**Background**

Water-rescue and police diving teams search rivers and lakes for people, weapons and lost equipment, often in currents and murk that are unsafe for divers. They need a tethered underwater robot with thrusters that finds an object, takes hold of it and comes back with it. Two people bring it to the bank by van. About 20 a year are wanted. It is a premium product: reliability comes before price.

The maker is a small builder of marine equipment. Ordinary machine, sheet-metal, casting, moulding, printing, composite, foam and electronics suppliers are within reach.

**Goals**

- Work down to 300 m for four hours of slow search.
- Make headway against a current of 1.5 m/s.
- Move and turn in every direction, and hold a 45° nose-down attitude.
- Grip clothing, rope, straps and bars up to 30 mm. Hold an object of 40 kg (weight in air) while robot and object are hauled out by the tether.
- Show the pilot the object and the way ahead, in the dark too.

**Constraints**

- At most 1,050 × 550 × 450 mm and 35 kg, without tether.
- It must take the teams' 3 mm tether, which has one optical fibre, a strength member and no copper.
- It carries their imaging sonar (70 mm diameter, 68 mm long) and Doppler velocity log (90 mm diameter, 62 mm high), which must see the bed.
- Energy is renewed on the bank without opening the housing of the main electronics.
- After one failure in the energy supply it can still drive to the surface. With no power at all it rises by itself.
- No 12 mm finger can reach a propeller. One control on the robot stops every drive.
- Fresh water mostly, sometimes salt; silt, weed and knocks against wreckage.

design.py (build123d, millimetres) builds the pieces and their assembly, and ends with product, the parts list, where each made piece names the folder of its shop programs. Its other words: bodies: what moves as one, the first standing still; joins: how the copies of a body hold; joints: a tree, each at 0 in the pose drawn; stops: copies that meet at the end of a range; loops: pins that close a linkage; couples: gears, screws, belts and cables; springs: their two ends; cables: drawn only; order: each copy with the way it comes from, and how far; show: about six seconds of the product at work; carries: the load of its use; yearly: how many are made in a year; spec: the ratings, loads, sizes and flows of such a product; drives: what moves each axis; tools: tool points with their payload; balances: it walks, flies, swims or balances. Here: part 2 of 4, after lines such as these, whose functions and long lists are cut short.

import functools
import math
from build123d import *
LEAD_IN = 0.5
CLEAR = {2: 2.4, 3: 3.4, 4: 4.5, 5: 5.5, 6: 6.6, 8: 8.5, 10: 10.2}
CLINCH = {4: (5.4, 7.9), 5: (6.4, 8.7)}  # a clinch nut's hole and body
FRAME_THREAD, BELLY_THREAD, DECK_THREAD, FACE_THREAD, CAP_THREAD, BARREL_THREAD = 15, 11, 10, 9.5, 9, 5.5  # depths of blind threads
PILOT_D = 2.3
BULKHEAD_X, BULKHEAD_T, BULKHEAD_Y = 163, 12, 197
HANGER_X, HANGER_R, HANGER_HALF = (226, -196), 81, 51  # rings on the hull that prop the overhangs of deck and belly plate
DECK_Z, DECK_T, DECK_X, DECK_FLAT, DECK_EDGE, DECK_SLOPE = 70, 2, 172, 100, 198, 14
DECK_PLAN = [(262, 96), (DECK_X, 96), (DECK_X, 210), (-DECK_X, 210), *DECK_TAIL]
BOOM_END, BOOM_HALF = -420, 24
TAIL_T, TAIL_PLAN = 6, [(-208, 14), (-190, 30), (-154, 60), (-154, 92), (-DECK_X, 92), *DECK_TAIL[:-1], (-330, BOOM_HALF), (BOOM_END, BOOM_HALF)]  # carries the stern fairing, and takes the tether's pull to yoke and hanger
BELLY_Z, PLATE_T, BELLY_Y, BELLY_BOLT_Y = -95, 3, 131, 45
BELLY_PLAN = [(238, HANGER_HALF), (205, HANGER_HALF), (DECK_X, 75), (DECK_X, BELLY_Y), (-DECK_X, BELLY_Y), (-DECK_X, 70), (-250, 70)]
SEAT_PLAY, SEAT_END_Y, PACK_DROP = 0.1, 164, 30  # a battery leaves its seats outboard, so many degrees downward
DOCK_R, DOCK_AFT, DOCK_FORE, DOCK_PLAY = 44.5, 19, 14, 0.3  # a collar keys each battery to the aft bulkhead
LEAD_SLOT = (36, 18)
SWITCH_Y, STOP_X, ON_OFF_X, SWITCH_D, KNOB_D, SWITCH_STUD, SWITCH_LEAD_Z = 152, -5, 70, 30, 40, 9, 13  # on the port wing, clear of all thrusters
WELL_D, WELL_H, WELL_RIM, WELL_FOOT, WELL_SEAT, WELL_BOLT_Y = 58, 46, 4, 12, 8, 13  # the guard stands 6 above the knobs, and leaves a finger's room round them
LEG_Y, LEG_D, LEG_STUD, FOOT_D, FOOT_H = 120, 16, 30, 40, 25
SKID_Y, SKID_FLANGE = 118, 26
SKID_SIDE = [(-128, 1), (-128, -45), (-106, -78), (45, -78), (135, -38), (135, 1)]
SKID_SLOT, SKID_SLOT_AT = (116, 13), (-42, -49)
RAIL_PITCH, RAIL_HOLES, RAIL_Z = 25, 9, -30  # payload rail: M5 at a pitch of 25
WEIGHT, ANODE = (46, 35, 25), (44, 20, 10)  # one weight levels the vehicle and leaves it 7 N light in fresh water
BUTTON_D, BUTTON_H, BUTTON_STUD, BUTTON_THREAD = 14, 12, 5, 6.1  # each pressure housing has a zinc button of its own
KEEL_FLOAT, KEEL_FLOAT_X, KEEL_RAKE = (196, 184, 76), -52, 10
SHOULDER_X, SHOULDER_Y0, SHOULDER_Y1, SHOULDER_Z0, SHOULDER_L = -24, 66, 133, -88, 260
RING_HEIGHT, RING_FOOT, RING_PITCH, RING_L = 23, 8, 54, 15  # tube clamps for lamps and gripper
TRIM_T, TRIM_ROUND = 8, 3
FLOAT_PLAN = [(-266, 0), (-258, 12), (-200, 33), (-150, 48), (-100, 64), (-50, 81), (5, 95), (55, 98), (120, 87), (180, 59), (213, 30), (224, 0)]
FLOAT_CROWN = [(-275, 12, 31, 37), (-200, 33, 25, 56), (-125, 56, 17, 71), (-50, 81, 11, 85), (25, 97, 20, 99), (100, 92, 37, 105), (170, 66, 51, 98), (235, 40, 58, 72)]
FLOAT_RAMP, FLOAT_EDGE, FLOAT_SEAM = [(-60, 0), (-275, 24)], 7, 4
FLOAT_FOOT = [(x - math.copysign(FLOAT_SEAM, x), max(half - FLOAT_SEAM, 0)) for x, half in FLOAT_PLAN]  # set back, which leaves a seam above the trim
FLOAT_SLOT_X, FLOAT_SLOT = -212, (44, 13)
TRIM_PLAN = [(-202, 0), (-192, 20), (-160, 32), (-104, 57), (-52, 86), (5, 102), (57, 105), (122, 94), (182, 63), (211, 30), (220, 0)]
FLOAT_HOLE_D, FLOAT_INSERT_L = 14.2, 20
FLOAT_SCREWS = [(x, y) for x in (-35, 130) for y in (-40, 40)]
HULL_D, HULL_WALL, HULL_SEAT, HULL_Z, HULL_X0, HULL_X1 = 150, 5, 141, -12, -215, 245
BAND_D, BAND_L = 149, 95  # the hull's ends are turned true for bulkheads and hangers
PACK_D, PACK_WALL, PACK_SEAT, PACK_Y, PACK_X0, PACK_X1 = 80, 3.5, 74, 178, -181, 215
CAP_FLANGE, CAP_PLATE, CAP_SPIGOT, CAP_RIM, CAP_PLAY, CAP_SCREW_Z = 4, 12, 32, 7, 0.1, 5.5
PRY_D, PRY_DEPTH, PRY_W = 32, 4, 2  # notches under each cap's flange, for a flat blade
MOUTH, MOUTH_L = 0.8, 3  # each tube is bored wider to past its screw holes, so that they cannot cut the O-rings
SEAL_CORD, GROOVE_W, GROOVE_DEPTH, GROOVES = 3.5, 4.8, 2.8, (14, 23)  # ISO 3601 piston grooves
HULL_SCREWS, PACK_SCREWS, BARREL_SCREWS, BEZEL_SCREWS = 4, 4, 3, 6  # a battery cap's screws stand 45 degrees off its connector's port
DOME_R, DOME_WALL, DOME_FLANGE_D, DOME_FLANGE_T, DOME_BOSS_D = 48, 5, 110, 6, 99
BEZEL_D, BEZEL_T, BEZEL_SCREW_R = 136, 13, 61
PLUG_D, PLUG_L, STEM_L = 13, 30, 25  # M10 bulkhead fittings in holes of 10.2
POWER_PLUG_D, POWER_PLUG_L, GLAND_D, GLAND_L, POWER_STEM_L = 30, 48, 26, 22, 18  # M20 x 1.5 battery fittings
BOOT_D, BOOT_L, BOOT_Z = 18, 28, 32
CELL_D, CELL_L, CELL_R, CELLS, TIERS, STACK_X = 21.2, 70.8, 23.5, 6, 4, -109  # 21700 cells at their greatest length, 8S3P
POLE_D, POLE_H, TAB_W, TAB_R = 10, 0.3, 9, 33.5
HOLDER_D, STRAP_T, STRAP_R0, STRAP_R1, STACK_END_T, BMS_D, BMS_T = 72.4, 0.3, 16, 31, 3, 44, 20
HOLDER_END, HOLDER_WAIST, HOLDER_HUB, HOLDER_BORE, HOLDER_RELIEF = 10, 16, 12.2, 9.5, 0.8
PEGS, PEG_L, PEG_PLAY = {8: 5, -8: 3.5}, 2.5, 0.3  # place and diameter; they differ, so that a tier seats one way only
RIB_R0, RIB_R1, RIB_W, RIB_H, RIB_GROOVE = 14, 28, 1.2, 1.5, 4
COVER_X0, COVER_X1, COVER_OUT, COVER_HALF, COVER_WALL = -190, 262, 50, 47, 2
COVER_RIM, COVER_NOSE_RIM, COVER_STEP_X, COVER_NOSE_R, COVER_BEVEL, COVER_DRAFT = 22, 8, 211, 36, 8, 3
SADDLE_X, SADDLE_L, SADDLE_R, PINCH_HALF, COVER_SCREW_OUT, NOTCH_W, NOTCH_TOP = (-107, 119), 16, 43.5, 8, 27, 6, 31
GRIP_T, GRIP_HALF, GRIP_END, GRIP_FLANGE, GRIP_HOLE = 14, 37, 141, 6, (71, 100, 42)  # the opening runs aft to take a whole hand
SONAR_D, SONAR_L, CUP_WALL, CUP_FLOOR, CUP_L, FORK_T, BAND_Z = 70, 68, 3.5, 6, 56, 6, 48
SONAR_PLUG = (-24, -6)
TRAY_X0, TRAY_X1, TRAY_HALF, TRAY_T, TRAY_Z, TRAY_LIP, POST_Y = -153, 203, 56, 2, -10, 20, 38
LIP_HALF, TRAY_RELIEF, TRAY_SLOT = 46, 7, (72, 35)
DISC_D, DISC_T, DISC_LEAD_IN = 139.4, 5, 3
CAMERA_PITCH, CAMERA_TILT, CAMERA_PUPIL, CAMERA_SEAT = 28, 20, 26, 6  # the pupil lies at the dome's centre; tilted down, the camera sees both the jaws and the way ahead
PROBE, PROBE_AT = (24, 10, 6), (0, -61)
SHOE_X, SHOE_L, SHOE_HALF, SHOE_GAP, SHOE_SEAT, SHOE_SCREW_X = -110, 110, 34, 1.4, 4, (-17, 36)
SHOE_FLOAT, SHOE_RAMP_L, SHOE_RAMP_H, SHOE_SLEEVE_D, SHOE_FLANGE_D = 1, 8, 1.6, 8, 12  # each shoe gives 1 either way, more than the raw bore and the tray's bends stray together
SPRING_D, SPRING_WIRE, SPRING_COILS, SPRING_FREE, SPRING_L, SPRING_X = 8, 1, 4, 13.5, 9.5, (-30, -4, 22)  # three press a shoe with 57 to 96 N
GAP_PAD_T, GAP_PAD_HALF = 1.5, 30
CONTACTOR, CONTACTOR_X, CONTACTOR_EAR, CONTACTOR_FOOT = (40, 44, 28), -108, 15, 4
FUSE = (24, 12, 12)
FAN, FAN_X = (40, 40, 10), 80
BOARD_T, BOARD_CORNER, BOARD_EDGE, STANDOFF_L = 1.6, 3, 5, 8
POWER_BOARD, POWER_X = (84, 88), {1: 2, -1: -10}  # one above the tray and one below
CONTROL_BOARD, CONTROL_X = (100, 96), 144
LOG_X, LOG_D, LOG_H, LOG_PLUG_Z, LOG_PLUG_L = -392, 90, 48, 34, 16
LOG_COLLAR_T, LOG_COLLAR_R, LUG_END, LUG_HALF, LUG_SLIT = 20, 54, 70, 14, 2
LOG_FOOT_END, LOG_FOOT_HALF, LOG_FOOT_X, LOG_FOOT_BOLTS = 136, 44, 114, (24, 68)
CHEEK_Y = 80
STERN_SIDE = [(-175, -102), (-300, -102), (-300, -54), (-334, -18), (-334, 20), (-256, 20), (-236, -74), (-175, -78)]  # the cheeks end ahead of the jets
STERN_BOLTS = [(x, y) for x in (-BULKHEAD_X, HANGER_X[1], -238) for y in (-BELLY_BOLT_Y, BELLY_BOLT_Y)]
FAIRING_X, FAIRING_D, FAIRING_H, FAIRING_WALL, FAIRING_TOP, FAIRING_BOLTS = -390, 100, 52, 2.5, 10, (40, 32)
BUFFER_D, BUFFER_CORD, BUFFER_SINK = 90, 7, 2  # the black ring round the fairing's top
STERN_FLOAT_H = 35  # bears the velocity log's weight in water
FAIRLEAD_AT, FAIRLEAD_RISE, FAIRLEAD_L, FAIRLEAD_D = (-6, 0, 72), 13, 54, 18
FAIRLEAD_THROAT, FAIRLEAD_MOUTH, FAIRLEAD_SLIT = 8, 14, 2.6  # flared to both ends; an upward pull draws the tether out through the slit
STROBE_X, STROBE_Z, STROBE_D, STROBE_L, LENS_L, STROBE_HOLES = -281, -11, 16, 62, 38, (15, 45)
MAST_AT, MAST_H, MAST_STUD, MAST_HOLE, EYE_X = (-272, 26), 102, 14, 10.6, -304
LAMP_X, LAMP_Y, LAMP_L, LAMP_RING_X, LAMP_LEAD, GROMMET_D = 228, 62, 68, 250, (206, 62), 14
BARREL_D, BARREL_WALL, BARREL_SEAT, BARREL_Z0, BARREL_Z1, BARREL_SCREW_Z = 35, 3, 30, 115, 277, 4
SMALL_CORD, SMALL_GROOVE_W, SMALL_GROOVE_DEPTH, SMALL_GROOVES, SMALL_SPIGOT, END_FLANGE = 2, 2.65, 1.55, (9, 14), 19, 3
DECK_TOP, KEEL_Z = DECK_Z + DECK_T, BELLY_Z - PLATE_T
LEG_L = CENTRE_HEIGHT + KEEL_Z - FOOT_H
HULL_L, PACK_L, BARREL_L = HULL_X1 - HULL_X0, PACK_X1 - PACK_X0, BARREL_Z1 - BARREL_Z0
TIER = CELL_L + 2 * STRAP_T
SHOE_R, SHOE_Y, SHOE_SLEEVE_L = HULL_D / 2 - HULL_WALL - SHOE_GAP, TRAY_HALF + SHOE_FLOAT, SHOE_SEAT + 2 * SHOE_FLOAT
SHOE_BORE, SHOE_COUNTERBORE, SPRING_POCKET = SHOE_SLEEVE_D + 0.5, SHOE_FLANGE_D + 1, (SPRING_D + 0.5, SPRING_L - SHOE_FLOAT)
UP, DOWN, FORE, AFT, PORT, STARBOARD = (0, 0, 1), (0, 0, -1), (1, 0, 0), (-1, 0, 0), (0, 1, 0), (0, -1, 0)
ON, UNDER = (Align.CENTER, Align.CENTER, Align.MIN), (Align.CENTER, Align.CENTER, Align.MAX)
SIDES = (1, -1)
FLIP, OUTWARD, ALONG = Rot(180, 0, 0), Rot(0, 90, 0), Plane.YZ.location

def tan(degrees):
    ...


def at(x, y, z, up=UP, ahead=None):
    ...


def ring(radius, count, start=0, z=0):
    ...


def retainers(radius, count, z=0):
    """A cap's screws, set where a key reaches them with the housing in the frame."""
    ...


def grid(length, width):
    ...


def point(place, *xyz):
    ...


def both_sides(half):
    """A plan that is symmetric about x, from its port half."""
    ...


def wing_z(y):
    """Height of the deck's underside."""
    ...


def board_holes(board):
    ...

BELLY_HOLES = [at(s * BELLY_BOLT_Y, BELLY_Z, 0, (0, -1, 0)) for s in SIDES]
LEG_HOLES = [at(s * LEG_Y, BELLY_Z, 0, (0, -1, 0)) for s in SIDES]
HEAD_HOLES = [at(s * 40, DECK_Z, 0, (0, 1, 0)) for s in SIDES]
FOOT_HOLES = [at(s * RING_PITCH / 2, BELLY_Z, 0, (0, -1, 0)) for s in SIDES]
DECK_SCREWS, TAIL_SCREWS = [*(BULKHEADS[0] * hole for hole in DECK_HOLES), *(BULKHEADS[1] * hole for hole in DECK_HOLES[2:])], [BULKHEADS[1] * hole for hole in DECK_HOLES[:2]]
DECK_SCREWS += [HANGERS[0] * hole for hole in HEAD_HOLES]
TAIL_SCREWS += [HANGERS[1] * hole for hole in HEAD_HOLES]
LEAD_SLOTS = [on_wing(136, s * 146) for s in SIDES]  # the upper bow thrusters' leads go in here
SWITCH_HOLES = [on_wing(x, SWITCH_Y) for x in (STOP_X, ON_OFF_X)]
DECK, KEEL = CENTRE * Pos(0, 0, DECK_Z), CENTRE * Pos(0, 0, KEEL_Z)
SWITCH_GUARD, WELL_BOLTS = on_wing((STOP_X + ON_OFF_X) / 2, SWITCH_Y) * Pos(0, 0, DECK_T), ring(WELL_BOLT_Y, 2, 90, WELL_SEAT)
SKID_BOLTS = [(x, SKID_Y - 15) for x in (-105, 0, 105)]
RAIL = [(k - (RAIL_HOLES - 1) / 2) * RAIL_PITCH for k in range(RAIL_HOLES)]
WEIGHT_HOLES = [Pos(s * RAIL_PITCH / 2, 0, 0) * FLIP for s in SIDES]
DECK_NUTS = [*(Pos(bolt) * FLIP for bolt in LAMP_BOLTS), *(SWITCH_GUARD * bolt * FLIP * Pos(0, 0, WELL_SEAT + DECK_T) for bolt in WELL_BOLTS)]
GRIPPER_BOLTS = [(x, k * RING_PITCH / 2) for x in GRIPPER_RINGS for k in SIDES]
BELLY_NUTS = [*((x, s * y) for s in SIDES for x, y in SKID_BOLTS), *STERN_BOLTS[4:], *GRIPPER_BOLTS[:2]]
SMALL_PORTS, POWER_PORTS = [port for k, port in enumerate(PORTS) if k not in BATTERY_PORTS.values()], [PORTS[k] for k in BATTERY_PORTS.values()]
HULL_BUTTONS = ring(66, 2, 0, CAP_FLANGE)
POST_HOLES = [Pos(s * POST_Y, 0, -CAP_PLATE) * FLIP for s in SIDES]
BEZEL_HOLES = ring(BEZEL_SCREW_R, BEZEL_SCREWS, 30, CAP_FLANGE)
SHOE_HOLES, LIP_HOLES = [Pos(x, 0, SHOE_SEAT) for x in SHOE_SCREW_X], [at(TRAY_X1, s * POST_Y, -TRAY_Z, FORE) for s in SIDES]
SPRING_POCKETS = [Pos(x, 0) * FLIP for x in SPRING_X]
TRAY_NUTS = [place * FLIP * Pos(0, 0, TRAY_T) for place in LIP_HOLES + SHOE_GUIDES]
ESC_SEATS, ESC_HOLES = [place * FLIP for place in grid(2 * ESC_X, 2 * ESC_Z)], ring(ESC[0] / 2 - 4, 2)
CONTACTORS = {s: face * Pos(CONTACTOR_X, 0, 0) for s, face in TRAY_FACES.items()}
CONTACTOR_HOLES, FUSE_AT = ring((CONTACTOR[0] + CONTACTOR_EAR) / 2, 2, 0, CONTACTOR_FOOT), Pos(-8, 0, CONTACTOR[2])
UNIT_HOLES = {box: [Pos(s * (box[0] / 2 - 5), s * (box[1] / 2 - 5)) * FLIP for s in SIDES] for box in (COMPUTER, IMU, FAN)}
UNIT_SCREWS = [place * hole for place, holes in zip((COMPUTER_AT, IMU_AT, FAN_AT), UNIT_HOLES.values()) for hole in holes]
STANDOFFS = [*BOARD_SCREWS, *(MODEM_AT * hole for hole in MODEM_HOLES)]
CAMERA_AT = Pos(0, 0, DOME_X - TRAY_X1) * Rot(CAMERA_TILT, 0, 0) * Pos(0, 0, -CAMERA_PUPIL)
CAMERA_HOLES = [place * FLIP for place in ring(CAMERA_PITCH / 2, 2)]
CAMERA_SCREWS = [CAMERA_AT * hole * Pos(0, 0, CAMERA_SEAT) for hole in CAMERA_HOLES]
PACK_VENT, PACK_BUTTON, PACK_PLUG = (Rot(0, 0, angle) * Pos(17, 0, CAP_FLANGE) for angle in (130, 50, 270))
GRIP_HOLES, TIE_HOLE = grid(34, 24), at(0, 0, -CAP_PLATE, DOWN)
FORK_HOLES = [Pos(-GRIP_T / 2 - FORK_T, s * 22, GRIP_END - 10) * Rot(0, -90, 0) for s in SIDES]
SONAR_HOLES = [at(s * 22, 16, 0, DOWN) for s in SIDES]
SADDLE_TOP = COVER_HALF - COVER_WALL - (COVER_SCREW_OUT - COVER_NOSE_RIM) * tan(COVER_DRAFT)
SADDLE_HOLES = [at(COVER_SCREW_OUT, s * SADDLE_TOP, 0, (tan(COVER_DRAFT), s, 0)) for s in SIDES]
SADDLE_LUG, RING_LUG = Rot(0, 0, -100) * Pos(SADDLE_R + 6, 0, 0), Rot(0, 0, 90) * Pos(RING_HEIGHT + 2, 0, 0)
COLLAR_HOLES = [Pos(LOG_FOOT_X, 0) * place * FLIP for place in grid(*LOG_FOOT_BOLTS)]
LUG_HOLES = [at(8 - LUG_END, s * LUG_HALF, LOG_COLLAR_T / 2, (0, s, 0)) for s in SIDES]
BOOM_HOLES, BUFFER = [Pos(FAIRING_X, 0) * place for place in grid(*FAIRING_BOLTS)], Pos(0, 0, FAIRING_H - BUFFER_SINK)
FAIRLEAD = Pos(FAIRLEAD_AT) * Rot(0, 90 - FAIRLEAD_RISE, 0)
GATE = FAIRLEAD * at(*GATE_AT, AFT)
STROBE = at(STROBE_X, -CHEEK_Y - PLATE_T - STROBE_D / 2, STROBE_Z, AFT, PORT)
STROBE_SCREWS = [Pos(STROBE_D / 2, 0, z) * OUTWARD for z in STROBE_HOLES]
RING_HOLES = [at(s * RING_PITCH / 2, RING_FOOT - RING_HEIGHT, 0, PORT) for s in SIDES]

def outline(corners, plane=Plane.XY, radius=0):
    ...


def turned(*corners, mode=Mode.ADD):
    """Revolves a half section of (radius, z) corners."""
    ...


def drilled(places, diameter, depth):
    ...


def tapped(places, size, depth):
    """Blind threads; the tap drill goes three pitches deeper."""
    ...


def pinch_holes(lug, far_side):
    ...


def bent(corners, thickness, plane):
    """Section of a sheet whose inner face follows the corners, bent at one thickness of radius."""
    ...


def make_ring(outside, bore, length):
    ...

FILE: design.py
def make_hanger():
    with BuildPart() as part:
        with BuildSketch() as side:
            with Locations((0, HULL_Z)):
                Circle(HANGER_R)
            with Locations((0, BELLY_Z)):
                Rectangle(2 * HANGER_HALF, DECK_Z - BELLY_Z, align=(Align.CENTER, Align.MIN))
            fillet([corner for corner in side.vertices() if abs(corner.X) < HANGER_HALF + 1], 2)
            with Locations((0, HULL_Z)):
                Circle(BAND_D / 2 + 0.3, mode=Mode.SUBTRACT)
        extrude(amount=BULKHEAD_T / 2, both=True)
        tapped(HEAD_HOLES, 4, DECK_THREAD)
        tapped(BELLY_HOLES, 5, BELLY_THREAD)
        drilled(FOOT_HOLES, 5, FRAME_THREAD)
    return part.part


def make_tail_plate():
    with BuildPart() as part:
        extrude(outline(both_sides(TAIL_PLAN), radius=3), TAIL_T, dir=DOWN)
        drilled([DECK.inverse() * hole for hole in TAIL_SCREWS], CLEAR[4], TAIL_T)
        drilled([Pos(MAST_AT)], MAST_HOLE, TAIL_T)
        drilled([Pos(EYE_X, 0)], CLEAR[8], TAIL_T)
        drilled(BOOM_HOLES, 4, TAIL_T)
    return part.part


def make_deck():
    with BuildPart() as part:
        drop = wing_z(DECK_EDGE) - DECK_Z
        extrude(bent([(DECK_EDGE, drop), (DECK_FLAT, 0), (-DECK_FLAT, 0), (-DECK_EDGE, drop)], DECK_T, Plane.YZ), 2 * DECK_X, both=True)
        extrude(outline(both_sides(DECK_PLAN), radius=3), DECK_Z, both=True, mode=Mode.INTERSECT)
        drilled([DECK.inverse() * hole * Pos(0, 0, DECK_T + 1) for hole in DECK_SCREWS + TAIL_SCREWS], CLEAR[4], 2 * DECK_T)
        for places, diameter in (FLOAT_SCREWS, CLEAR[5]), ([MAST_AT], MAST_HOLE), ([(EYE_X, 0)], CLEAR[8]), (both_sides([LAMP_LEAD]), GROMMET_D):
            with Locations(*places):
                Hole(diameter / 2)
        drilled([hole * FLIP for hole in SWITCH_HOLES], MAST_HOLE, DECK_T)
        drilled(DECK_NUTS, CLINCH[5][0], DECK_T)
        for slot in LEAD_SLOTS:
            with BuildSketch(Plane(slot)):
                SlotOverall(*LEAD_SLOT)
            extrude(amount=2 * DECK_T, both=True, mode=Mode.SUBTRACT)
    return part.part


def make_belly_plate():
    with BuildPart() as part:
        extrude(outline(both_sides(BELLY_PLAN), radius=6), PLATE_T, dir=UP)
        with BuildSketch():  # it drains through these windows
            with GridLocations(155, 95, 2, 2):
                RectangleRounded(125, 70, 15)
        extrude(amount=PLATE_T, mode=Mode.SUBTRACT)
        with Locations(*BELLY_NUTS):
            Hole(CLINCH[5][0] / 2)
        with Locations(*STERN_BOLTS[2:4], *GRIPPER_BOLTS[2:]):
            Hole(CLEAR[5] / 2)
        for holes, size in (BELLY_HOLES, 5), (LEG_HOLES, 6):
            with Locations(*((s * BULKHEAD_X, hole.position.X) for s in SIDES for hole in holes)):
                Hole(CLEAR[size] / 2)
    return part.part


@functools.cache
def make_port_skid():
    with BuildPart() as part:
        extrude(bent([(SKID_Y, -90), (SKID_Y, -PLATE_T), (SKID_Y - SKID_FLANGE, -PLATE_T)], PLATE_T, Plane.YZ), DECK_X, both=True)
        extrude(outline(SKID_SIDE, Plane.XZ), BELLY_Y, both=True, mode=Mode.INTERSECT)
        fillet(part.edges().filter_by(Axis.Y).sort_by(Axis.Z)[:4], 25)
        with Locations(*SKID_BOLTS):
            Hole(CLEAR[5] / 2)
        drilled([at(x, SKID_Y + PLATE_T, RAIL_Z, PORT) for x in RAIL], CLEAR[5], PLATE_T)
        with BuildSketch(Plane.XZ):
            with Locations(SKID_SLOT_AT):
                SlotOverall(*SKID_SLOT)
        extrude(amount=BELLY_Y, both=True, mode=Mode.SUBTRACT)
    return part.part


def make_starboard_skid():
    port = make_port_skid()
    with BuildPart() as part:
        mirror(port, Plane.XZ)
    return part.part


def make_trim_weight():
    with BuildPart() as part:
        with BuildSketch(Plane.YZ):
            RectangleRounded(*WEIGHT[1:], 1, align=(Align.CENTER, Align.MIN))
        extrude(amount=WEIGHT[0] / 2, both=True)
        tapped(WEIGHT_HOLES, 5, FRAME_THREAD)
    return part.part


def make_anode():
    with BuildPart() as part:
        with BuildSketch():
            SlotOverall(*ANODE[:2])
        extrude(amount=ANODE[2], taper=5)
        drilled(WEIGHT_HOLES, 5, ANODE[2])
    return part.part


def make_button_anode():
    with BuildPart() as part:
        turned((0, -BUTTON_STUD), (2, -BUTTON_STUD), (2, 0), (BUTTON_D / 2, 0), (BUTTON_D / 2 - 1, BUTTON_H), (0, BUTTON_H))
        key_socket(KEY[5], BUTTON_H, 4)
    return part.part


def switch_body():
    """An oil-filled case on an M10 stud; z = 0 lies on the deck."""
    turned((0, -SWITCH_STUD), (5, -SWITCH_STUD), (5, 0), (SWITCH_D / 2, 0), (SWITCH_D / 2, 20), (6, 22), (6, 28), (0, 28))


def make_stop_switch():
    with BuildPart() as part:
        switch_body()
        turned((0, 28), (KNOB_D / 2, 28), (KNOB_D / 2, 38), (0, 38))
        fillet(part.edges().sort_by(Axis.Z)[-1], 7)
    return part.part


def make_power_switch():
    with BuildPart() as part:
        switch_body()
        with BuildSketch(Plane.XY.offset(24)):
            SlotOverall(KNOB_D, 13)
        extrude(amount=16)
    return part.part


def make_switch_guard():
    """Each switch stands in a well, out of the reach of wreckage; a loop of tether slides up the flanks and off. It drops over the wired switches."""
    with BuildPart() as part:
        pitch = ON_OFF_X - STOP_X
        with BuildSketch():
            SlotCenterToCenter(pitch, WELL_D + 2 * WELL_FOOT)
        extrude(amount=WELL_H, taper=math.degrees(math.atan2(WELL_FOOT - WELL_RIM, WELL_H)))
        drilled(ring(pitch / 2, 2, 0, WELL_H), WELL_D, WELL_H)
        fillet(part.faces().sort_by(Axis.Z)[-1].edges(), 1.5)
        with BuildSketch(Plane.YZ):  # the leads' way
            SlotOverall(2 * SWITCH_LEAD_Z + 14, 11, rotation=90)
        extrude(amount=2 * pitch, both=True, mode=Mode.SUBTRACT)
        with Locations(*((s * pitch / 2, WELL_D / 2) for s in SIDES)):  # drains
            Box(10, WELL_D, 2.5, align=ON, mode=Mode.SUBTRACT)
        drilled(WELL_BOLTS, CLEAR[5], WELL_SEAT)
        drilled([seat * FLIP for seat in WELL_BOLTS], 10, WELL_H)
    return part.part


def make_leg():
    with BuildPart() as part:
        Cylinder(LEG_D / 2, LEG_L, align=UNDER)
        chamfer(part.edges().filter_by(GeomType.CIRCLE), LEAD_IN)
        tapped([Pos(), at(0, 0, -LEG_L, DOWN)], 6, FRAME_THREAD)
    return part.part


def make_tube_clamp():
    """A slit collar for a lamp or the gripper; its foot is toward -y."""
    with BuildPart() as part:
        with BuildSketch() as side:
            Circle(RING_HEIGHT - 1)
            with Locations((0, -RING_HEIGHT)):
                Rectangle(RING_PITCH + 12, RING_FOOT, align=(Align.CENTER, Align.MIN))
            with Locations(RING_LUG):
                Rectangle(16, 2 * PINCH_HALF)
            fillet(side.vertices().group_by(Axis.Y)[-1], 3)
            Circle(BARREL_D / 2 + 0.05, mode=Mode.SUBTRACT)
            with Locations(RING_LUG):
                Rectangle(24, 2, mode=Mode.SUBTRACT)
        extrude(amount=RING_L / 2, both=True)
        drilled(RING_HOLES, CLEAR[5], RING_FOOT)
        pinch_holes(RING_LUG, 4)
    return part.part


# ---------------------------------------------------------------- floats
def teardrop(plan):
    with BuildSketch() as sketch:
        with BuildLine():
            Spline(*both_sides(plan[::-1]), plan[-1], tangents=[(0, 1), (0, 1)], tangent_scalars=[1, 1])
        make_face()
    return sketch.sketch


def make_top_float():
    with BuildPart() as part:
        for x, half, edge, crown in FLOAT_CROWN:  # parabolic arches, a third wider than the plan
            wide, fall = half * 4 / 3, (crown - edge) * 16 / 9
            with BuildSketch(Plane.YZ.offset(x)):
                with BuildLine():
                    Bezier((wide, crown - fall), (0, crown + fall), (-wide, crown - fall))
                    Polyline((-wide, crown - fall), (-wide, -DECK_Z), (wide, -DECK_Z), (wide, crown - fall))
                make_face()
        loft()
        extrude(teardrop(FLOAT_PLAN), 2 * DECK_Z, dir=UP, mode=Mode.INTERSECT)
        fillet(part.faces().sort_by(Axis.Z)[-1].edges(), FLOAT_EDGE)
        split(bisect_by=Plane.XY.offset(FLOAT_SEAM))
        extrude(teardrop(FLOAT_FOOT), FLOAT_SEAM, dir=UP)
        (x0, z0), (x1, z1) = FLOAT_RAMP
        extrude(outline([(x0, z0), (x1, z1), (x1, -1), (x0, -1)], Plane.XZ), DECK_FLAT, both=True, mode=Mode.SUBTRACT)
        with BuildSketch():
            with Locations((FLOAT_SLOT_X, 0)):
                SlotOverall(*FLOAT_SLOT)
        extrude(amount=DECK_Z, mode=Mode.SUBTRACT)
        drilled([at(x, y, 0, DOWN) for x, y in FLOAT_SCREWS], FLOAT_HOLE_D, FLOAT_INSERT_L)
    return part.part


def make_float_trim():
    with BuildPart() as part:
        extrude(teardrop(TRIM_PLAN), TRIM_T, dir=UP)
        fillet(part.faces().sort_by(Axis.Z)[-1].edges(), TRIM_ROUND)
        with Locations(*FLOAT_SCREWS):
            Hole(CLEAR[5] / 2)
    return part.part


def make_keel_float():
    """Lies between the skids and brings the centre of buoyancy down, so that steep attitudes take little thrust."""
    with BuildPart() as part:
        with BuildSketch(Plane.XZ):
            Trapezoid(KEEL_FLOAT[0], KEEL_FLOAT[2], 90 - KEEL_RAKE)
        extrude(amount=KEEL_FLOAT[1] / 2, both=True)
    return part.part


def make_shoulder_float():
    """Fills the room between hull and battery under the deck."""
    with BuildPart() as part:
        with BuildSketch(Plane.YZ):
            Polygon((SHOULDER_Y0, SHOULDER_Z0), (SHOULDER_Y1, SHOULDER_Z0), (SHOULDER_Y1, wing_z(SHOULDER_Y1)), (DECK_FLAT, DECK_Z), (SHOULDER_Y0, DECK_Z), align=None)
            with Locations((0, HULL_Z - HULL_D / 2)):
                SlotCenterToCenter(HULL_D, HULL_D + 2, rotation=90, mode=Mode.SUBTRACT)
        extrude(amount=SHOULDER_L / 2, both=True)
    return part.part


# ---------------------------------------------------------------- pressure housings
def housing_tube(diameter, wall, seat, length, seat_depth, screws, screw_z, size):
    """A tube with a bored seal seat and a lead-in for the O-rings at each end."""
    with BuildPart() as part:
        mouth = screw_z + MOUTH_L + 0.3
        end = [(diameter / 2 - wall, seat_depth + 2), (seat / 2, seat_depth + 1), (seat / 2, mouth + 2), (seat / 2 + MOUTH, mouth), (seat / 2 + MOUTH, LEAD_IN), (seat / 2 + MOUTH + LEAD_IN, 0), (diameter / 2, 0)]
        turned(*end, *((r, length - z) for r, z in reversed(end)))
        for z in screw_z, length - screw_z:
            drilled(retainers(diameter / 2 + 1, screws, z), CLEAR[size], wall + 2)
    return part.part


def make_hull_tube():
    tube = housing_tube(HULL_D, HULL_WALL, HULL_SEAT, HULL_L, CAP_SPIGOT, HULL_SCREWS, CAP_SCREW_Z, 4)
    with BuildPart() as part:
        add(tube)
        band = [(BAND_D / 2 - LEAD_IN, 0), (BAND_D / 2, LEAD_IN), (BAND_D / 2, BAND_L), (HULL_D / 2 + 1, BAND_L + 3), (HULL_D / 2 + 1, 0)]
        turned(*band, mode=Mode.SUBTRACT)
        turned(*((r, HULL_L - z) for r, z in band), mode=Mode.SUBTRACT)
    return part.part


def make_battery_tube():
    return housing_tube(PACK_D, PACK_WALL, PACK_SEAT, PACK_L, CAP_SPIGOT, PACK_SCREWS, CAP_SCREW_Z, 4)


def seal_grooves(seat, starts, width, depth, z=0):
    for start in starts:
        turned((seat / 2 - depth, z - start), (seat / 2, z - start), (seat / 2, z - start - width), (seat / 2 - depth, z - start - width), mode=Mode.SUBTRACT)


def spigot_step(seat, screw_z, z=0):
    """The part of a spigot that fills the tube's mouth, from the flange inward."""
    spigot, end = (seat - CAP_PLAY) / 2, z - screw_z - MOUTH_L
    return [(spigot + MOUTH, z), (spigot + MOUTH, end), (spigot, end)]


def pry_notches(diameter):
    return ring((diameter + PRY_D) / 2 - PRY_DEPTH, 2, 20, PRY_W)


def cap_blank(diameter, seat, screws):
    """Flange above z = 0; below it the spigot with its retaining screws and, further in, two O-ring grooves."""
    r, spigot, hollow = diameter / 2, (seat - CAP_PLAY) / 2, seat / 2 - CAP_RIM
    turned((0, CAP_FLANGE), (r - 1, CAP_FLANGE), (r, CAP_FLANGE - 1), (r, 0), *spigot_step(seat, CAP_SCREW_Z), (spigot, 1 - CAP_SPIGOT), (spigot - 1, -CAP_SPIGOT), (hollow, -CAP_SPIGOT), (hollow, -CAP_PLATE), (0, -CAP_PLATE))
    seal_grooves(seat, GROOVES, GROOVE_W, GROOVE_DEPTH)
    tapped(retainers(seat / 2 + MOUTH, screws, -CAP_SCREW_Z), 4, CAP_THREAD)
    drilled(pry_notches(diameter), PRY_D, PRY_W)


def make_stern_cap():
    with BuildPart() as part:
        cap_blank(HULL_D, HULL_SEAT, HULL_SCREWS)
        drilled(SMALL_PORTS, CLEAR[10], CAP_FLANGE + CAP_PLATE)
        drilled(POWER_PORTS, 20, CAP_FLANGE + CAP_PLATE)
        tapped(HULL_BUTTONS, 4, BUTTON_THREAD)
        tapped(POST_HOLES, 4, FACE_THREAD)
    return part.part


def make_bow_cap():
    with BuildPart() as part:
        cap_blank(HULL_D, HULL_SEAT, HULL_SCREWS)
        with Locations((0, 0, CAP_FLANGE)):  # the dome bears on this land; its O-ring lies round it
            Cylinder(DOME_BOSS_D / 2, GROOVE_DEPTH, align=ON)
        Hole(DOME_R - DOME_WALL)
        tapped(BEZEL_HOLES, 4, FACE_THREAD)
    return part.part


def make_dome_bezel():
    with BuildPart() as part:
        seat, lip, r = DOME_FLANGE_D / 2 + 0.3, GROOVE_DEPTH + DOME_FLANGE_T, BEZEL_D / 2
        turned((seat + LEAD_IN, 0), (r, 0), (r, BEZEL_T - 2), (r - 2, BEZEL_T), (DOME_R + 1, BEZEL_T), (DOME_R + 1, lip), (seat, lip), (seat, LEAD_IN))
        with Locations(*BEZEL_HOLES):
            Hole(CLEAR[4] / 2)
    return part.part


def make_dome():
    with BuildPart() as part:
        with BuildSketch(Plane.XZ):
            with BuildLine():
                inner, z = DOME_R - DOME_WALL, DOME_FLANGE_T
                Polyline((inner, z), (inner, 0), (DOME_FLANGE_D / 2, 0), (DOME_FLANGE_D / 2, z), (DOME_R, z))
                CenterArc((0, z), DOME_R, 0, 90)
                CenterArc((0, z), inner, 0, 90)
                Line((0, z + inner), (0, z + DOME_R))
            make_face()
        revolve(axis=Axis.Z)
    return part.part


def make_battery_bow_cap():
    with BuildPart() as part:
        cap_blank(PACK_D, PACK_SEAT, PACK_SCREWS)
        tapped([Pos(0, 0, CAP_FLANGE) * hole for hole in GRIP_HOLES], 5, FACE_THREAD)
    return part.part


def make_battery_stern_cap():
    with BuildPart() as part:
        cap_blank(PACK_D, PACK_SEAT, PACK_SCREWS)
        drilled([PACK_VENT], CLEAR[10], CAP_FLANGE + CAP_PLATE)
        drilled([PACK_PLUG], 20, CAP_FLANGE + CAP_PLATE)
        tapped([PACK_BUTTON], 4, BUTTON_THREAD)
        tapped([TIE_HOLE], 5, FACE_THREAD)
    return part.part


def make_fitting(*head):
    """A bulkhead fitting with an M10 stem and a sealed shoulder."""
    with BuildPart() as part:
        turned((0, -STEM_L), (4.3, -STEM_L), (5, 0.7 - STEM_L), (5, 0), (9, 0), (9, 6), *head, (0, head[-1][1]))
    return part.part


def make_power_fitting(diameter, length):
    """A battery fitting with an M20 x 1.5 stem and a sealed shoulder."""
    with BuildPart() as part:
        r = diameter / 2
        turned((0, -POWER_STEM_L), (9, -POWER_STEM_L), (10, 1 - POWER_STEM_L), (10, 0), (r, 0), (r, 8), (r - 1, 8), (r - 1, 0.7 * length), (9, length), (0, length))
    return part.part


# ---------------------------------------------------------------- battery modules
def make_battery_connector():
    body = make_power_fitting(POWER_PLUG_D, POWER_PLUG_L)
    with BuildPart() as part:
        add(body)
        with Locations(Pos(0, 0, BOOT_Z) * OUTWARD):
            Cylinder(BOOT_D / 2, BOOT_L, align=ON)
    return part.part


def make_dock_collar():
    """Keyed on the heads of the stern cap's screws. Its two rings straddle the aft bulkhead, and the bridge between them meets the ends of yoke and clamp, so that the battery can neither slide nor turn."""
    bore, half, lead_in = PACK_D / 2 + DOCK_PLAY, BULKHEAD_T / 2 + DOCK_PLAY, 0.8
    with BuildPart() as groove:
        turned((0, -half), (DOCK_R - lead_in, -half), (DOCK_R + lead_in, -half - 2 * lead_in), (DOCK_R + lead_in, half + 2 * lead_in), (DOCK_R - lead_in, half), (0, half))
        split(bisect_by=Plane.YZ.offset(BULKHEAD_Y - PACK_Y + DOCK_PLAY), keep=Keep.BOTTOM)
    with BuildPart() as part:
        turned((bore, -DOCK_AFT), (DOCK_R - 1.5, -DOCK_AFT), (DOCK_R, 1.5 - DOCK_AFT), (DOCK_R, DOCK_FORE), (bore + lead_in, DOCK_FORE), (bore, DOCK_FORE - lead_in))
        add(groove.part, mode=Mode.SUBTRACT)
        drilled(retainers(DOCK_R + 1, PACK_SCREWS, BULKHEAD_X + PACK_X0 + CAP_SCREW_Z), CAP_HEAD[4] + 2 * DOCK_PLAY, 7)
    return part.part


def make_cell():
    with BuildPart() as part:
        end = CELL_L / 2
        turned((0, -end), (CELL_D / 2, -end), (CELL_D / 2, end - POLE_H), (POLE_D / 2, end - POLE_H), (POLE_D / 2, end), (0, end))
    return part.part


def tier_sockets(depth, z):
    """Sockets for a tier's pegs, and grooves for its ribs."""
    for y, diameter in PEGS.items():
        drilled([Pos(0, y, z)], diameter + PEG_PLAY, depth)
    with Locations(*ring((RIB_R0 + RIB_R1) / 2, 2, 0, z)):
        Box(RIB_R1 - RIB_R0 + 1, RIB_GROOVE, depth, align=UNDER, mode=Mode.SUBTRACT)


def make_cell_holder():
    """Its hub runs on the tie rod and is as long as the tier, so that the rod clamps the holders and not the cells. The pegs hold two tiers' straps apart until they are in line."""
    with BuildPart() as part:
        pilot = CLEAR[5] / 2
        half = [(HOLDER_BORE, 2 * HOLDER_END), (pilot, HOLDER_END / 2), (pilot, LEAD_IN), (pilot + LEAD_IN, 0), (HOLDER_HUB, 0), (HOLDER_HUB, HOLDER_RELIEF),
                (HOLDER_D / 2, HOLDER_RELIEF), (HOLDER_D / 2, HOLDER_END), (HOLDER_WAIST, HOLDER_END)]
        turned(*half, *((r, TIER - z) for r, z in reversed(half)))
        with PolarLocations(CELL_R, CELLS, start_angle=30):
            Hole(CELL_D / 2 + 0.2)
        with PolarLocations(HOLDER_D / 2, CELLS):  # ways for the balance leads
            Hole(6.5)
        with Locations(*ring((RIB_R0 + RIB_R1) / 2, 2, 0, HOLDER_RELIEF)):  # ribs between the straps
            Box(RIB_R1 - RIB_R0, RIB_W, HOLDER_RELIEF + RIB_H, align=UNDER)
        for y, diameter in PEGS.items():
            with Locations((0, y)):
                Cylinder(diameter / 2, PEG_L, align=UNDER)
        chamfer(part.edges().group_by(Axis.Z)[0], LEAD_IN)
        tier_sockets(PEG_L + LEAD_IN, TIER)
    return part.part


def make_cell_strap():
    """Welded to three cells while their tier lies open; in the stack its tabs are soldered to those of the next tier, in the holders' notches."""
    with BuildPart() as part:
        with BuildSketch():
            Circle(STRAP_R1)
            with PolarLocations(TAB_R, 2, start_angle=60, angular_range=120):
                Rectangle(6, TAB_W, align=(Align.MAX, Align.CENTER))
            Circle(STRAP_R0, mode=Mode.SUBTRACT)
            split(bisect_by=Plane.ZX.offset(3))
        extrude(amount=STRAP_T)
    return part.part


def make_bridge_strap():
    return make_ring(2 * STRAP_R1, 2 * STRAP_R0, STRAP_T)

def make_stack_plate():
    with BuildPart() as part:
        Cylinder(HOLDER_D / 2, STACK_END_T, align=ON)
        with Locations((0, 0), *ring(CELL_R + 3, 2, 90)):
            Hole(CLEAR[5] / 2)
        with PolarLocations(HOLDER_D / 2, CELLS):  # ways for the balance leads
            Hole(4)
        tier_sockets(STACK_END_T, STACK_END_T)
    return part.part


def cover_body(inset=0, rim=COVER_NOSE_RIM):
    """The side cover's outside, or with an inset its inside; z points outboard from the battery's axis."""
    top, lean = COVER_OUT - inset, lambda z: inset + (z - COVER_NOSE_RIM) * tan(COVER_DRAFT)
    with BuildPart() as part:
        with BuildSketch(Plane.XZ) as plan:
            Polygon((COVER_X0 + lean(-20), -20), (COVER_X1 - lean(-20), -20), (COVER_X1 - lean(top), top), (COVER_X0 + lean(top), top), align=None)
            fillet(plan.vertices().group_by(Axis.Y)[-1].sort_by(Axis.X)[-1], COVER_NOSE_R - inset)
            fillet(plan.vertices().group_by(Axis.Y)[-1].sort_by(Axis.X)[0], 2 * COVER_BEVEL - inset)
        extrude(amount=COVER_OUT, both=True)
        with BuildSketch(Plane.YZ):
            Polygon((lean(-20) - COVER_HALF, -20), (COVER_HALF - lean(-20), -20), (COVER_HALF - lean(60), 60), (lean(60) - COVER_HALF, 60), align=None)
        extrude(amount=2 * COVER_X1, both=True, mode=Mode.INTERSECT)
        flanks = lambda: [face for face in part.faces() if abs(face.normal_at().Y) > 0.9]
        chamfer([edge for face in flanks() for edge in face.edges() if edge.center().Z > -19], COVER_BEVEL - 0.55 * inset)
        bevels = [edge for face in part.faces() if 0.3 < abs(face.normal_at().Y) < 0.9 for edge in face.edges()]
        fillet([edge for edge in bevels if bevels.count(edge) == 1 and edge.center().Z > -19], 6 - inset)
        split(bisect_by=Plane.XY.offset(rim))
    return part.part


def make_side_cover():
    outside, inside = cover_body(), cover_body(COVER_WALL, 0)
    with BuildPart() as part:
        add(outside)
        add(inside, mode=Mode.SUBTRACT)
        with BuildSketch(Plane.XZ):
            with Locations((COVER_STEP_X, COVER_RIM)):
                Rectangle(2 * COVER_X1, COVER_RIM, align=Align.MAX)
            with Locations(*((x, NOTCH_TOP / 2) for x in SADDLE_X)):
                Rectangle(NOTCH_W, NOTCH_TOP)
        extrude(amount=COVER_OUT, both=True, mode=Mode.SUBTRACT)
    return part.part


def make_cover_saddle():
    """A slit collar on the battery tube that carries the side cover."""
    with BuildPart() as part:
        edge = lambda x: SADDLE_TOP - (x - COVER_SCREW_OUT) * tan(COVER_DRAFT)
        Cylinder(SADDLE_R, SADDLE_L)
        extrude(outline(both_sides([(8, 38), (16, edge(16)), (36, edge(36)), (44, 30)])), SADDLE_L / 2, both=True)
        with Locations(SADDLE_LUG):
            Box(16, 2 * PINCH_HALF, SADDLE_L)
            Box(24, 2, SADDLE_L, mode=Mode.SUBTRACT)
        Hole(PACK_D / 2 + 0.05)
        drilled(SADDLE_HOLES, 6, 10)
        pinch_holes(SADDLE_LUG, 5)
    return part.part


def make_handle():
    with BuildPart() as part:
        with BuildSketch(Plane.YZ) as side:
            Rectangle(2 * GRIP_HALF, GRIP_END, align=(Align.CENTER, Align.MIN))
            fillet(side.vertices().group_by(Axis.Y)[-1], 8)
            with Locations((0, GRIP_HOLE[0])):
                RectangleRounded(GRIP_HOLE[2], GRIP_HOLE[1], 10, mode=Mode.SUBTRACT)
        extrude(amount=GRIP_T / 2, both=True)
        fillet([edge for face in part.faces().filter_by(Axis.X) for edge in face.edges() if edge.center().Z > 1], 3)
        Cylinder(GRIP_HALF + 1, GRIP_FLANGE, align=ON)
        with Locations(*GRIP_HOLES):
            Hole(CLEAR[5] / 2)
        drilled(FORK_HOLES, CLEAR[5], 2 * GRIP_T)
    return part.part


def make_sonar_cup():
    with BuildPart() as part:
        bore, r = SONAR_D / 2 + 0.15, SONAR_D / 2 + CUP_WALL
        turned((0, 0), (r - 3, 0), (r, 3), (r, CUP_L), (bore + 1, CUP_L), (bore, CUP_L - 1), (bore, CUP_FLOOR), (0, CUP_FLOOR))
        for s in SIDES:  # the fork over the handle
            extrude(outline([(-32, 4), (-32, -19), (32, -19), (32, 4)], Plane.YZ.offset(s * (GRIP_T / 2 + 0.2)), 3), FORK_T - 0.2, dir=(s, 0, 0))
        with Locations(*ring(r, 4, 45, CUP_L)):
            Box(4 * CUP_WALL, 2, CUP_L, mode=Mode.SUBTRACT)
        drilled([Pos(*SONAR_PLUG, CUP_FLOOR)], 15, CUP_FLOOR)
        drilled(SONAR_HOLES, CLEAR[4], CUP_FLOOR)
        drilled([Pos(0, 0, -GRIP_END) * hole for hole in FORK_HOLES], CLEAR[5], 2 * GRIP_T)
    return part.part


def make_sonar():
    with BuildPart() as part:
        Cylinder(SONAR_D / 2, SONAR_L, align=ON)
        fillet(part.edges().sort_by(Axis.Z)[-1], 14)
        with Locations(SONAR_PLUG):
            Cylinder(6.5, PLUG_L, align=UNDER)
        drilled(SONAR_HOLES, 4, 10)
    return part.part


def make_band_clamp():
    with BuildPart() as part:
        r = SONAR_D / 2 + CUP_WALL
        Cylinder(r + 0.7, 5, align=ON)
        with Locations((r + 3, 0)):
            Box(7, 14, 5, align=ON)
        Hole(r)
    return part.part


# ---------------------------------------------------------------- electronics
def make_tray():
    """A channel, stiff enough to go into the hull nose first, with a lip at each end."""
    with BuildPart() as part:
        x0, x1, y = TRAY_X0 + TRAY_T, TRAY_X1 - TRAY_T, TRAY_HALF - TRAY_T
        extrude(bent([(x0, TRAY_LIP), (x0, TRAY_T), (x1, TRAY_T), (x1, TRAY_LIP)], TRAY_T, Plane.XZ), LIP_HALF, both=True)
        extrude(bent([(-y, TRAY_LIP), (-y, TRAY_T), (y, TRAY_T), (y, TRAY_LIP)], TRAY_T, Plane.YZ.offset(TRAY_X0 + TRAY_RELIEF)), TRAY_X1 - TRAY_X0 - 2 * TRAY_RELIEF, dir=FORE)
        with BuildSketch():  # for leads from one side to the other
            with Locations(*both_sides([TRAY_SLOT])):
                SlotOverall(*LEAD_SLOT)
        extrude(amount=TRAY_T, mode=Mode.SUBTRACT)
        with Locations(*UNIT_SCREWS):
            Hole(CLEAR[3] / 2)
        with Locations(*STANDOFFS):
            Hole(4.2 / 2)
        with Locations(*(CONTACTORS[1] * hole for hole in CONTACTOR_HOLES)):
            Hole(CLEAR[4] / 2)
        drilled(TRAY_NUTS, CLINCH[4][0], TRAY_T)
        drilled(LIP_HOLES, CLEAR[4], TRAY_X1 - TRAY_X0)
    return part.part


def hull_segment(radius, half_height, x, drop=0):
    """What a circle about the hull's axis leaves outside a shoe's back; z points at the wall."""
    with BuildSketch(Plane.YZ.offset(x)) as sketch:
        with Locations((0, -SHOE_Y - drop)):
            Circle(radius)
        Rectangle(2 * half_height, radius, align=(Align.CENTER, Align.MIN), mode=Mode.INTERSECT)
    return sketch.sketch


def shoe_body(radius, half_height, mode=Mode.ADD):
    """A length of that segment with a ramp at its nose."""
    knee = hull_segment(radius, half_height, SHOE_L / 2 - SHOE_RAMP_L)
    extrude(knee, SHOE_L - SHOE_RAMP_L, dir=AFT, mode=mode)
    loft([knee, hull_segment(radius, half_height, SHOE_L / 2, SHOE_RAMP_H)], ruled=True, mode=mode)


def make_heat_shoe():
    """Carries four controllers. It floats on two sleeves, and springs press it, with its gap pad, on the hull's wall."""
    with BuildPart() as part:
        shoe_body(SHOE_R, SHOE_HALF)
        drilled(SHOE_HOLES, SHOE_BORE, SHOE_SEAT)
        drilled([seat * FLIP for seat in SHOE_HOLES], SHOE_COUNTERBORE, SHOE_R - SHOE_Y)
        drilled(SPRING_POCKETS, *SPRING_POCKET)
        drilled([seat * hole for seat in ESC_SEATS for hole in ESC_HOLES], 3, SHOE_R - SHOE_Y)
    return part.part


def make_shoe_spring():
    return make_ring(SPRING_D, SPRING_D - 2 * SPRING_WIRE, SPRING_L)


def make_gap_pad():
    """Stuck down over the shoe's ramp, so that the hull's mouth meets its slip film and not its edge."""
    with BuildPart() as part:
        shoe_body(SHOE_R + GAP_PAD_T, GAP_PAD_HALF)
        shoe_body(SHOE_R, GAP_PAD_HALF, Mode.SUBTRACT)
    return part.part


def make_tray_disc():
    """Leads the tray into the hull, steadies it there and carries the camera."""
    with BuildPart() as part:
        Cylinder(DISC_D / 2, DISC_T, align=ON)
        chamfer(part.edges().sort_by(Axis.Z)[-1], DISC_LEAD_IN)
        with BuildSketch():
            with Locations((0, 40), (0, -40)):
                SlotOverall(76, 24)
        extrude(amount=DISC_T, mode=Mode.SUBTRACT)
        with Locations(CAMERA_AT):
            Box(CAMERA_PITCH + 12, 12, 36, align=UNDER)
        split(bisect_by=Plane.XY)
        drilled(CAMERA_SCREWS, CLEAR[3], CAMERA_SEAT)
        drilled([seat * FLIP for seat in CAMERA_SCREWS], 6.5, 36)
        drilled(ring(POST_Y, 2, 0, DISC_T), CLEAR[4], DISC_T)
        drilled([Pos(*PROBE_AT, DISC_T)], CLEAR[3], DISC_T)
    return part.part


def make_board(size):
    with BuildPart() as part:
        with BuildSketch():
            RectangleRounded(*size, BOARD_CORNER)
            with Locations(*board_holes(size)):
                Circle(3.2 / 2, mode=Mode.SUBTRACT)
        extrude(amount=BOARD_T)
    return part.part


def make_power_board():
    return make_board(POWER_BOARD)


def make_control_board():
    return make_board(CONTROL_BOARD)


def make_unit(box, fins=0, bolts=()):
    with BuildPart() as part:
        Box(*box, align=ON)
        fillet(part.edges().filter_by(Axis.Z), 2)
        if fins:
            with Locations((0, 0, box[2])), GridLocations(0, box[1] / (fins + 1), 1, fins):
                Box(box[0], 3, 16, mode=Mode.SUBTRACT)
        if box in UNIT_HOLES:
            drilled(UNIT_HOLES[box], 3, 8)
        if bolts:
            drilled([bolt * FLIP for bolt in bolts], CLEAR[3], box[2])
    return part.part


def make_contactor():
    case = make_unit(CONTACTOR)
    with BuildPart() as part:
        add(case)
        Box(CONTACTOR[0] + 2 * CONTACTOR_EAR, CONTACTOR[1], CONTACTOR_FOOT, align=ON)
        drilled(CONTACTOR_HOLES, CLEAR[4], CONTACTOR_FOOT)
        drilled([FUSE_AT], 4, 8)
    return part.part


def make_logic_fuse():
    case = make_unit(FUSE)
    with BuildPart() as part:
        add(case)
        Cylinder(2, 6, align=UNDER)
    return part.part


def make_fan():
    case = make_unit(FAN)
    with BuildPart() as part:
        add(case)
        turned((9, 3), (14, 3), (14, FAN[2]), (9, FAN[2]), mode=Mode.SUBTRACT)
        with Locations((FAN[0] / 2, -4, FAN[2] / 2)):
            Box(20, 22, 6, mode=Mode.SUBTRACT)
    return part.part


def make_leak_probe():
    with BuildPart() as part:
        Box(*PROBE, align=UNDER)
        Hole(3 / 2)
    return part.part


def make_camera():
    with BuildPart() as part:
        Box(36, 36, 14, align=ON)
        turned((0, 14), (8, 14), (8, 22), (11, 24), (11, 32), (0, 32))
        drilled(CAMERA_HOLES, 3, 8)
    return part.part


def make_post(size, length, stud):
    """A hexagon spacer, with its stud below z = 0."""
    with BuildPart() as part:
        with BuildSketch():
            RegularPolygon(NUT_FLATS[size] / 2, 6, major_radius=False)
        extrude(amount=length)
        Cylinder(size / 2, stud, align=UNDER)
        drilled([Pos(0, 0, length)], size, 10)
    return part.part


# ---------------------------------------------------------------- stern
def make_stern_bracket():
    with BuildPart() as part:
        extrude(bent([(-CHEEK_Y, DECK_Z), (-CHEEK_Y, KEEL_Z), (CHEEK_Y, KEEL_Z), (CHEEK_Y, DECK_Z)], PLATE_T, Plane.YZ), -2 * LOG_X, dir=AFT)
        extrude(outline(STERN_SIDE, Plane.XZ), BELLY_Y, both=True, mode=Mode.INTERSECT)
        fillet([edge for edge in part.edges().filter_by(Axis.Y) if edge.center().Z > BELLY_Z + PLATE_T], 8)
        with BuildSketch(Plane.XY.offset(KEEL_Z)):  # the floor runs on under the cradle
            with Locations((STERN_SIDE[0][0], 0)):
                RectangleRounded(46, 2 * CHEEK_Y - 16, 6)
        extrude(amount=-PLATE_T)
        with Locations(*STERN_BOLTS):
            Hole(CLEAR[5] / 2)
        drilled([Pos(LOG_X, 0, KEEL_Z) * hole * FLIP for hole in COLLAR_HOLES], CLEAR[5], PLATE_T)
        drilled([STROBE * hole * FLIP for hole in STROBE_SCREWS], CLEAR[3], PLATE_T)
    return part.part


def make_log_collar():
    """A slit collar with a foot on the stern bracket's floor; it holds the velocity log below the jets."""
    with BuildPart() as part:
        with BuildSketch() as plan:
            Circle(LOG_COLLAR_R)
            Rectangle(LOG_FOOT_END, 2 * LOG_FOOT_HALF, align=(Align.MIN, Align.CENTER))
            Rectangle(LUG_END, 2 * LUG_HALF, align=(Align.MAX, Align.CENTER))
            fillet(plan.vertices(), 3.5)
            Circle(LOG_D / 2 + 0.05, mode=Mode.SUBTRACT)
            Rectangle(LUG_END, LUG_SLIT, align=(Align.MAX, Align.CENTER), mode=Mode.SUBTRACT)
        extrude(amount=LOG_COLLAR_T)
        drilled(COLLAR_HOLES, 5, LOG_COLLAR_T)
        drilled(LUG_HOLES[:1], CLEAR[5], LUG_HALF)
        drilled(LUG_HOLES[1:], 5, LUG_HALF)
    return part.part


def make_stern_fairing():
    """A hood over the stern float, with the tether's fairlead on top; it slides onto the tail plate."""
    with BuildPart() as way:
        with BuildSketch(Plane.XZ) as half:
            with BuildLine():
                r = FAIRLEAD_MOUTH / 2
                ThreePointArc((r, 0), (FAIRLEAD_THROAT / 2, FAIRLEAD_L / 2), (r, FAIRLEAD_L))
                Polyline((r, FAIRLEAD_L), (FAIRLEAD_D / 2, FAIRLEAD_L), (0, FAIRLEAD_L + 1), (0, -1), (FAIRLEAD_D / 2, 0), (r, 0))
            make_face()
            fillet(half.vertices().filter_by_position(Axis.X, r - 0.1, r + 0.1), 1.5)
        revolve(axis=Axis.Z)
        Box(FAIRLEAD_D, FAIRLEAD_SLIT, FAIRLEAD_L, align=(Align.MAX, Align.CENTER, Align.MIN))
    with BuildPart() as part:
        Cylinder(FAIRING_D / 2, FAIRING_H, align=ON)
        chamfer(part.edges().sort_by(Axis.Z)[-1], BUFFER_SINK)
        with Locations(BUFFER):
            Torus((BUFFER_D + BUFFER_CORD) / 2, BUFFER_CORD / 2, mode=Mode.SUBTRACT)
        with Locations(GATE):
            Cylinder(3.3, 9, align=UNDER)
        start, end = point(FAIRLEAD, 0, 0, 4), point(FAIRLEAD, 0, 0, FAIRLEAD_L - 8)
        extrude(outline([(start.X, FAIRING_H - 1), (end.X, FAIRING_H - 1), (end.X, end.Z), (start.X, start.Z)], Plane.XZ), 5, both=True)
        with Locations(FAIRLEAD):
            Cylinder(FAIRLEAD_D / 2, FAIRLEAD_L, align=ON)
            add(way.part, mode=Mode.SUBTRACT)
        Cylinder(FAIRING_D / 2 - FAIRING_WALL, FAIRING_H - FAIRING_TOP, align=ON, mode=Mode.SUBTRACT)
        with Locations((FAIRING_D / 2, 0, FAIRING_H - FAIRING_TOP)):
            Box(FAIRING_D / 2, 2 * BOOM_HALF + 1, TAIL_T + LEAD_IN, align=UNDER, mode=Mode.SUBTRACT)
        drilled([Pos(0, 0, FAIRING_H) * place for place in grid(*FAIRING_BOLTS)], CLEAR[4], FAIRING_TOP)
        drilled([GATE], PILOT_D, 6)
    return part.part


def make_stern_float():
    with BuildPart() as part:
        Cylinder(FAIRING_D / 2 - FAIRING_WALL - SEAT_PLAY, STERN_FLOAT_H, align=ON)
    return part.part


def make_velocity_log():
    with BuildPart() as part:
        r = LOG_D / 2
        turned((0, -14), (12, -14), (r, 0), (r, LOG_H - 2), (r - 2, LOG_H), (0, LOG_H))
        with Locations(*(place * Rot(0, -20, 0) for place in ring(27, 4, 45, -8))):  # four transducers
            Cylinder(13, 5)
        with Locations(Pos(0, 0, LOG_PLUG_Z) * OUTWARD):
            Cylinder(9, r + LOG_PLUG_L, align=ON)
    return part.part


def make_strobe():
    with BuildPart() as part:
        Cylinder(STROBE_D / 2, STROBE_L, align=ON)
        Box(STROBE_D / 2, 10, STROBE_L, align=(Align.MIN, Align.CENTER, Align.MIN))
        drilled(STROBE_SCREWS, 3, 9)
    return part.part


def make_strobe_lens():
    with BuildPart() as part:
        turned((0, 0), (6.5, 0), (6.5, LENS_L / 2), (2.5, LENS_L), (0, LENS_L))
        fillet(part.edges().sort_by(Axis.Z)[-1], 2)
    return part.part


def make_mast():
    with BuildPart() as part:
        turned((0, -MAST_STUD), (5, -MAST_STUD), (5, 0), (9, 0), (9, 6), (8, 8), (8, 66), (11, 68), (11, 82), (6, 84), (6, 94), (8, 95), (8, MAST_H), (0, MAST_H))
    return part.part


def make_eye_bolt():
    with BuildPart() as part:
        turned((0, -13), (4, -13), (4, 0), (10, 0), (10, 3), (6, 7), (0, 7))
        with Locations(Pos(0, 0, 18) * Rot(90, 0, 0)):
            Torus(14, 4)
    return part.part


def make_grommet():
    with BuildPart() as part:
        r = GROMMET_D / 2
        turned((r - 2, -1.5), (r + 2, -1.5), (r + 2, 0), (r, 0), (r, DECK_T), (r + 2, DECK_T), (r + 2, DECK_T + 1.5), (r - 2, DECK_T + 1.5))
    return part.part


def make_oval_grommet():
    with BuildPart() as part:
        for z, height, lip in (-1.5, 1.5, 4), (0, DECK_T, 0), (DECK_T, 1.5, 4):
            with BuildSketch(Plane.XY.offset(z)):
                SlotOverall(*(size + lip for size in LEAD_SLOT))
                SlotOverall(*(size - 3 for size in LEAD_SLOT), mode=Mode.SUBTRACT)
            extrude(amount=height)
    return part.part


def make_lamp():
    with BuildPart() as part:
        r = BARREL_D / 2
        turned((0, 0), (7, 0), (7, 6), (r, 12), (r, LAMP_L - 14), (r + 1, LAMP_L - 13), (r + 1, LAMP_L), (r - 3, LAMP_L), (r - 3, LAMP_L - 2), (0, LAMP_L - 2))
    return part.part


# ---------------------------------------------------------------- gripper
def make_gripper_barrel():
    return housing_tube(BARREL_D, BARREL_WALL, BARREL_SEAT, BARREL_L, SMALL_SPIGOT, BARREL_SCREWS, BARREL_SCREW_Z, 3)


def make_gripper_cap():
    with BuildPart() as part:
        r, spigot = BARREL_D / 2, (BARREL_SEAT - CAP_PLAY) / 2
        turned((5, END_FLANGE), (r - 1, END_FLANGE), (r, END_FLANGE - 1), (r, 0), *spigot_step(BARREL_SEAT, BARREL_SCREW_Z), (spigot, LEAD_IN - SMALL_SPIGOT), (spigot - LEAD_IN, -SMALL_SPIGOT), (5, -SMALL_SPIGOT))
        seal_grooves(BARREL_SEAT, SMALL_GROOVES, SMALL_GROOVE_W, SMALL_GROOVE_DEPTH)
        tapped(retainers(BARREL_SEAT / 2 + MOUTH, BARREL_SCREWS, -BARREL_SCREW_Z), 3, BARREL_THREAD)
    return part.part
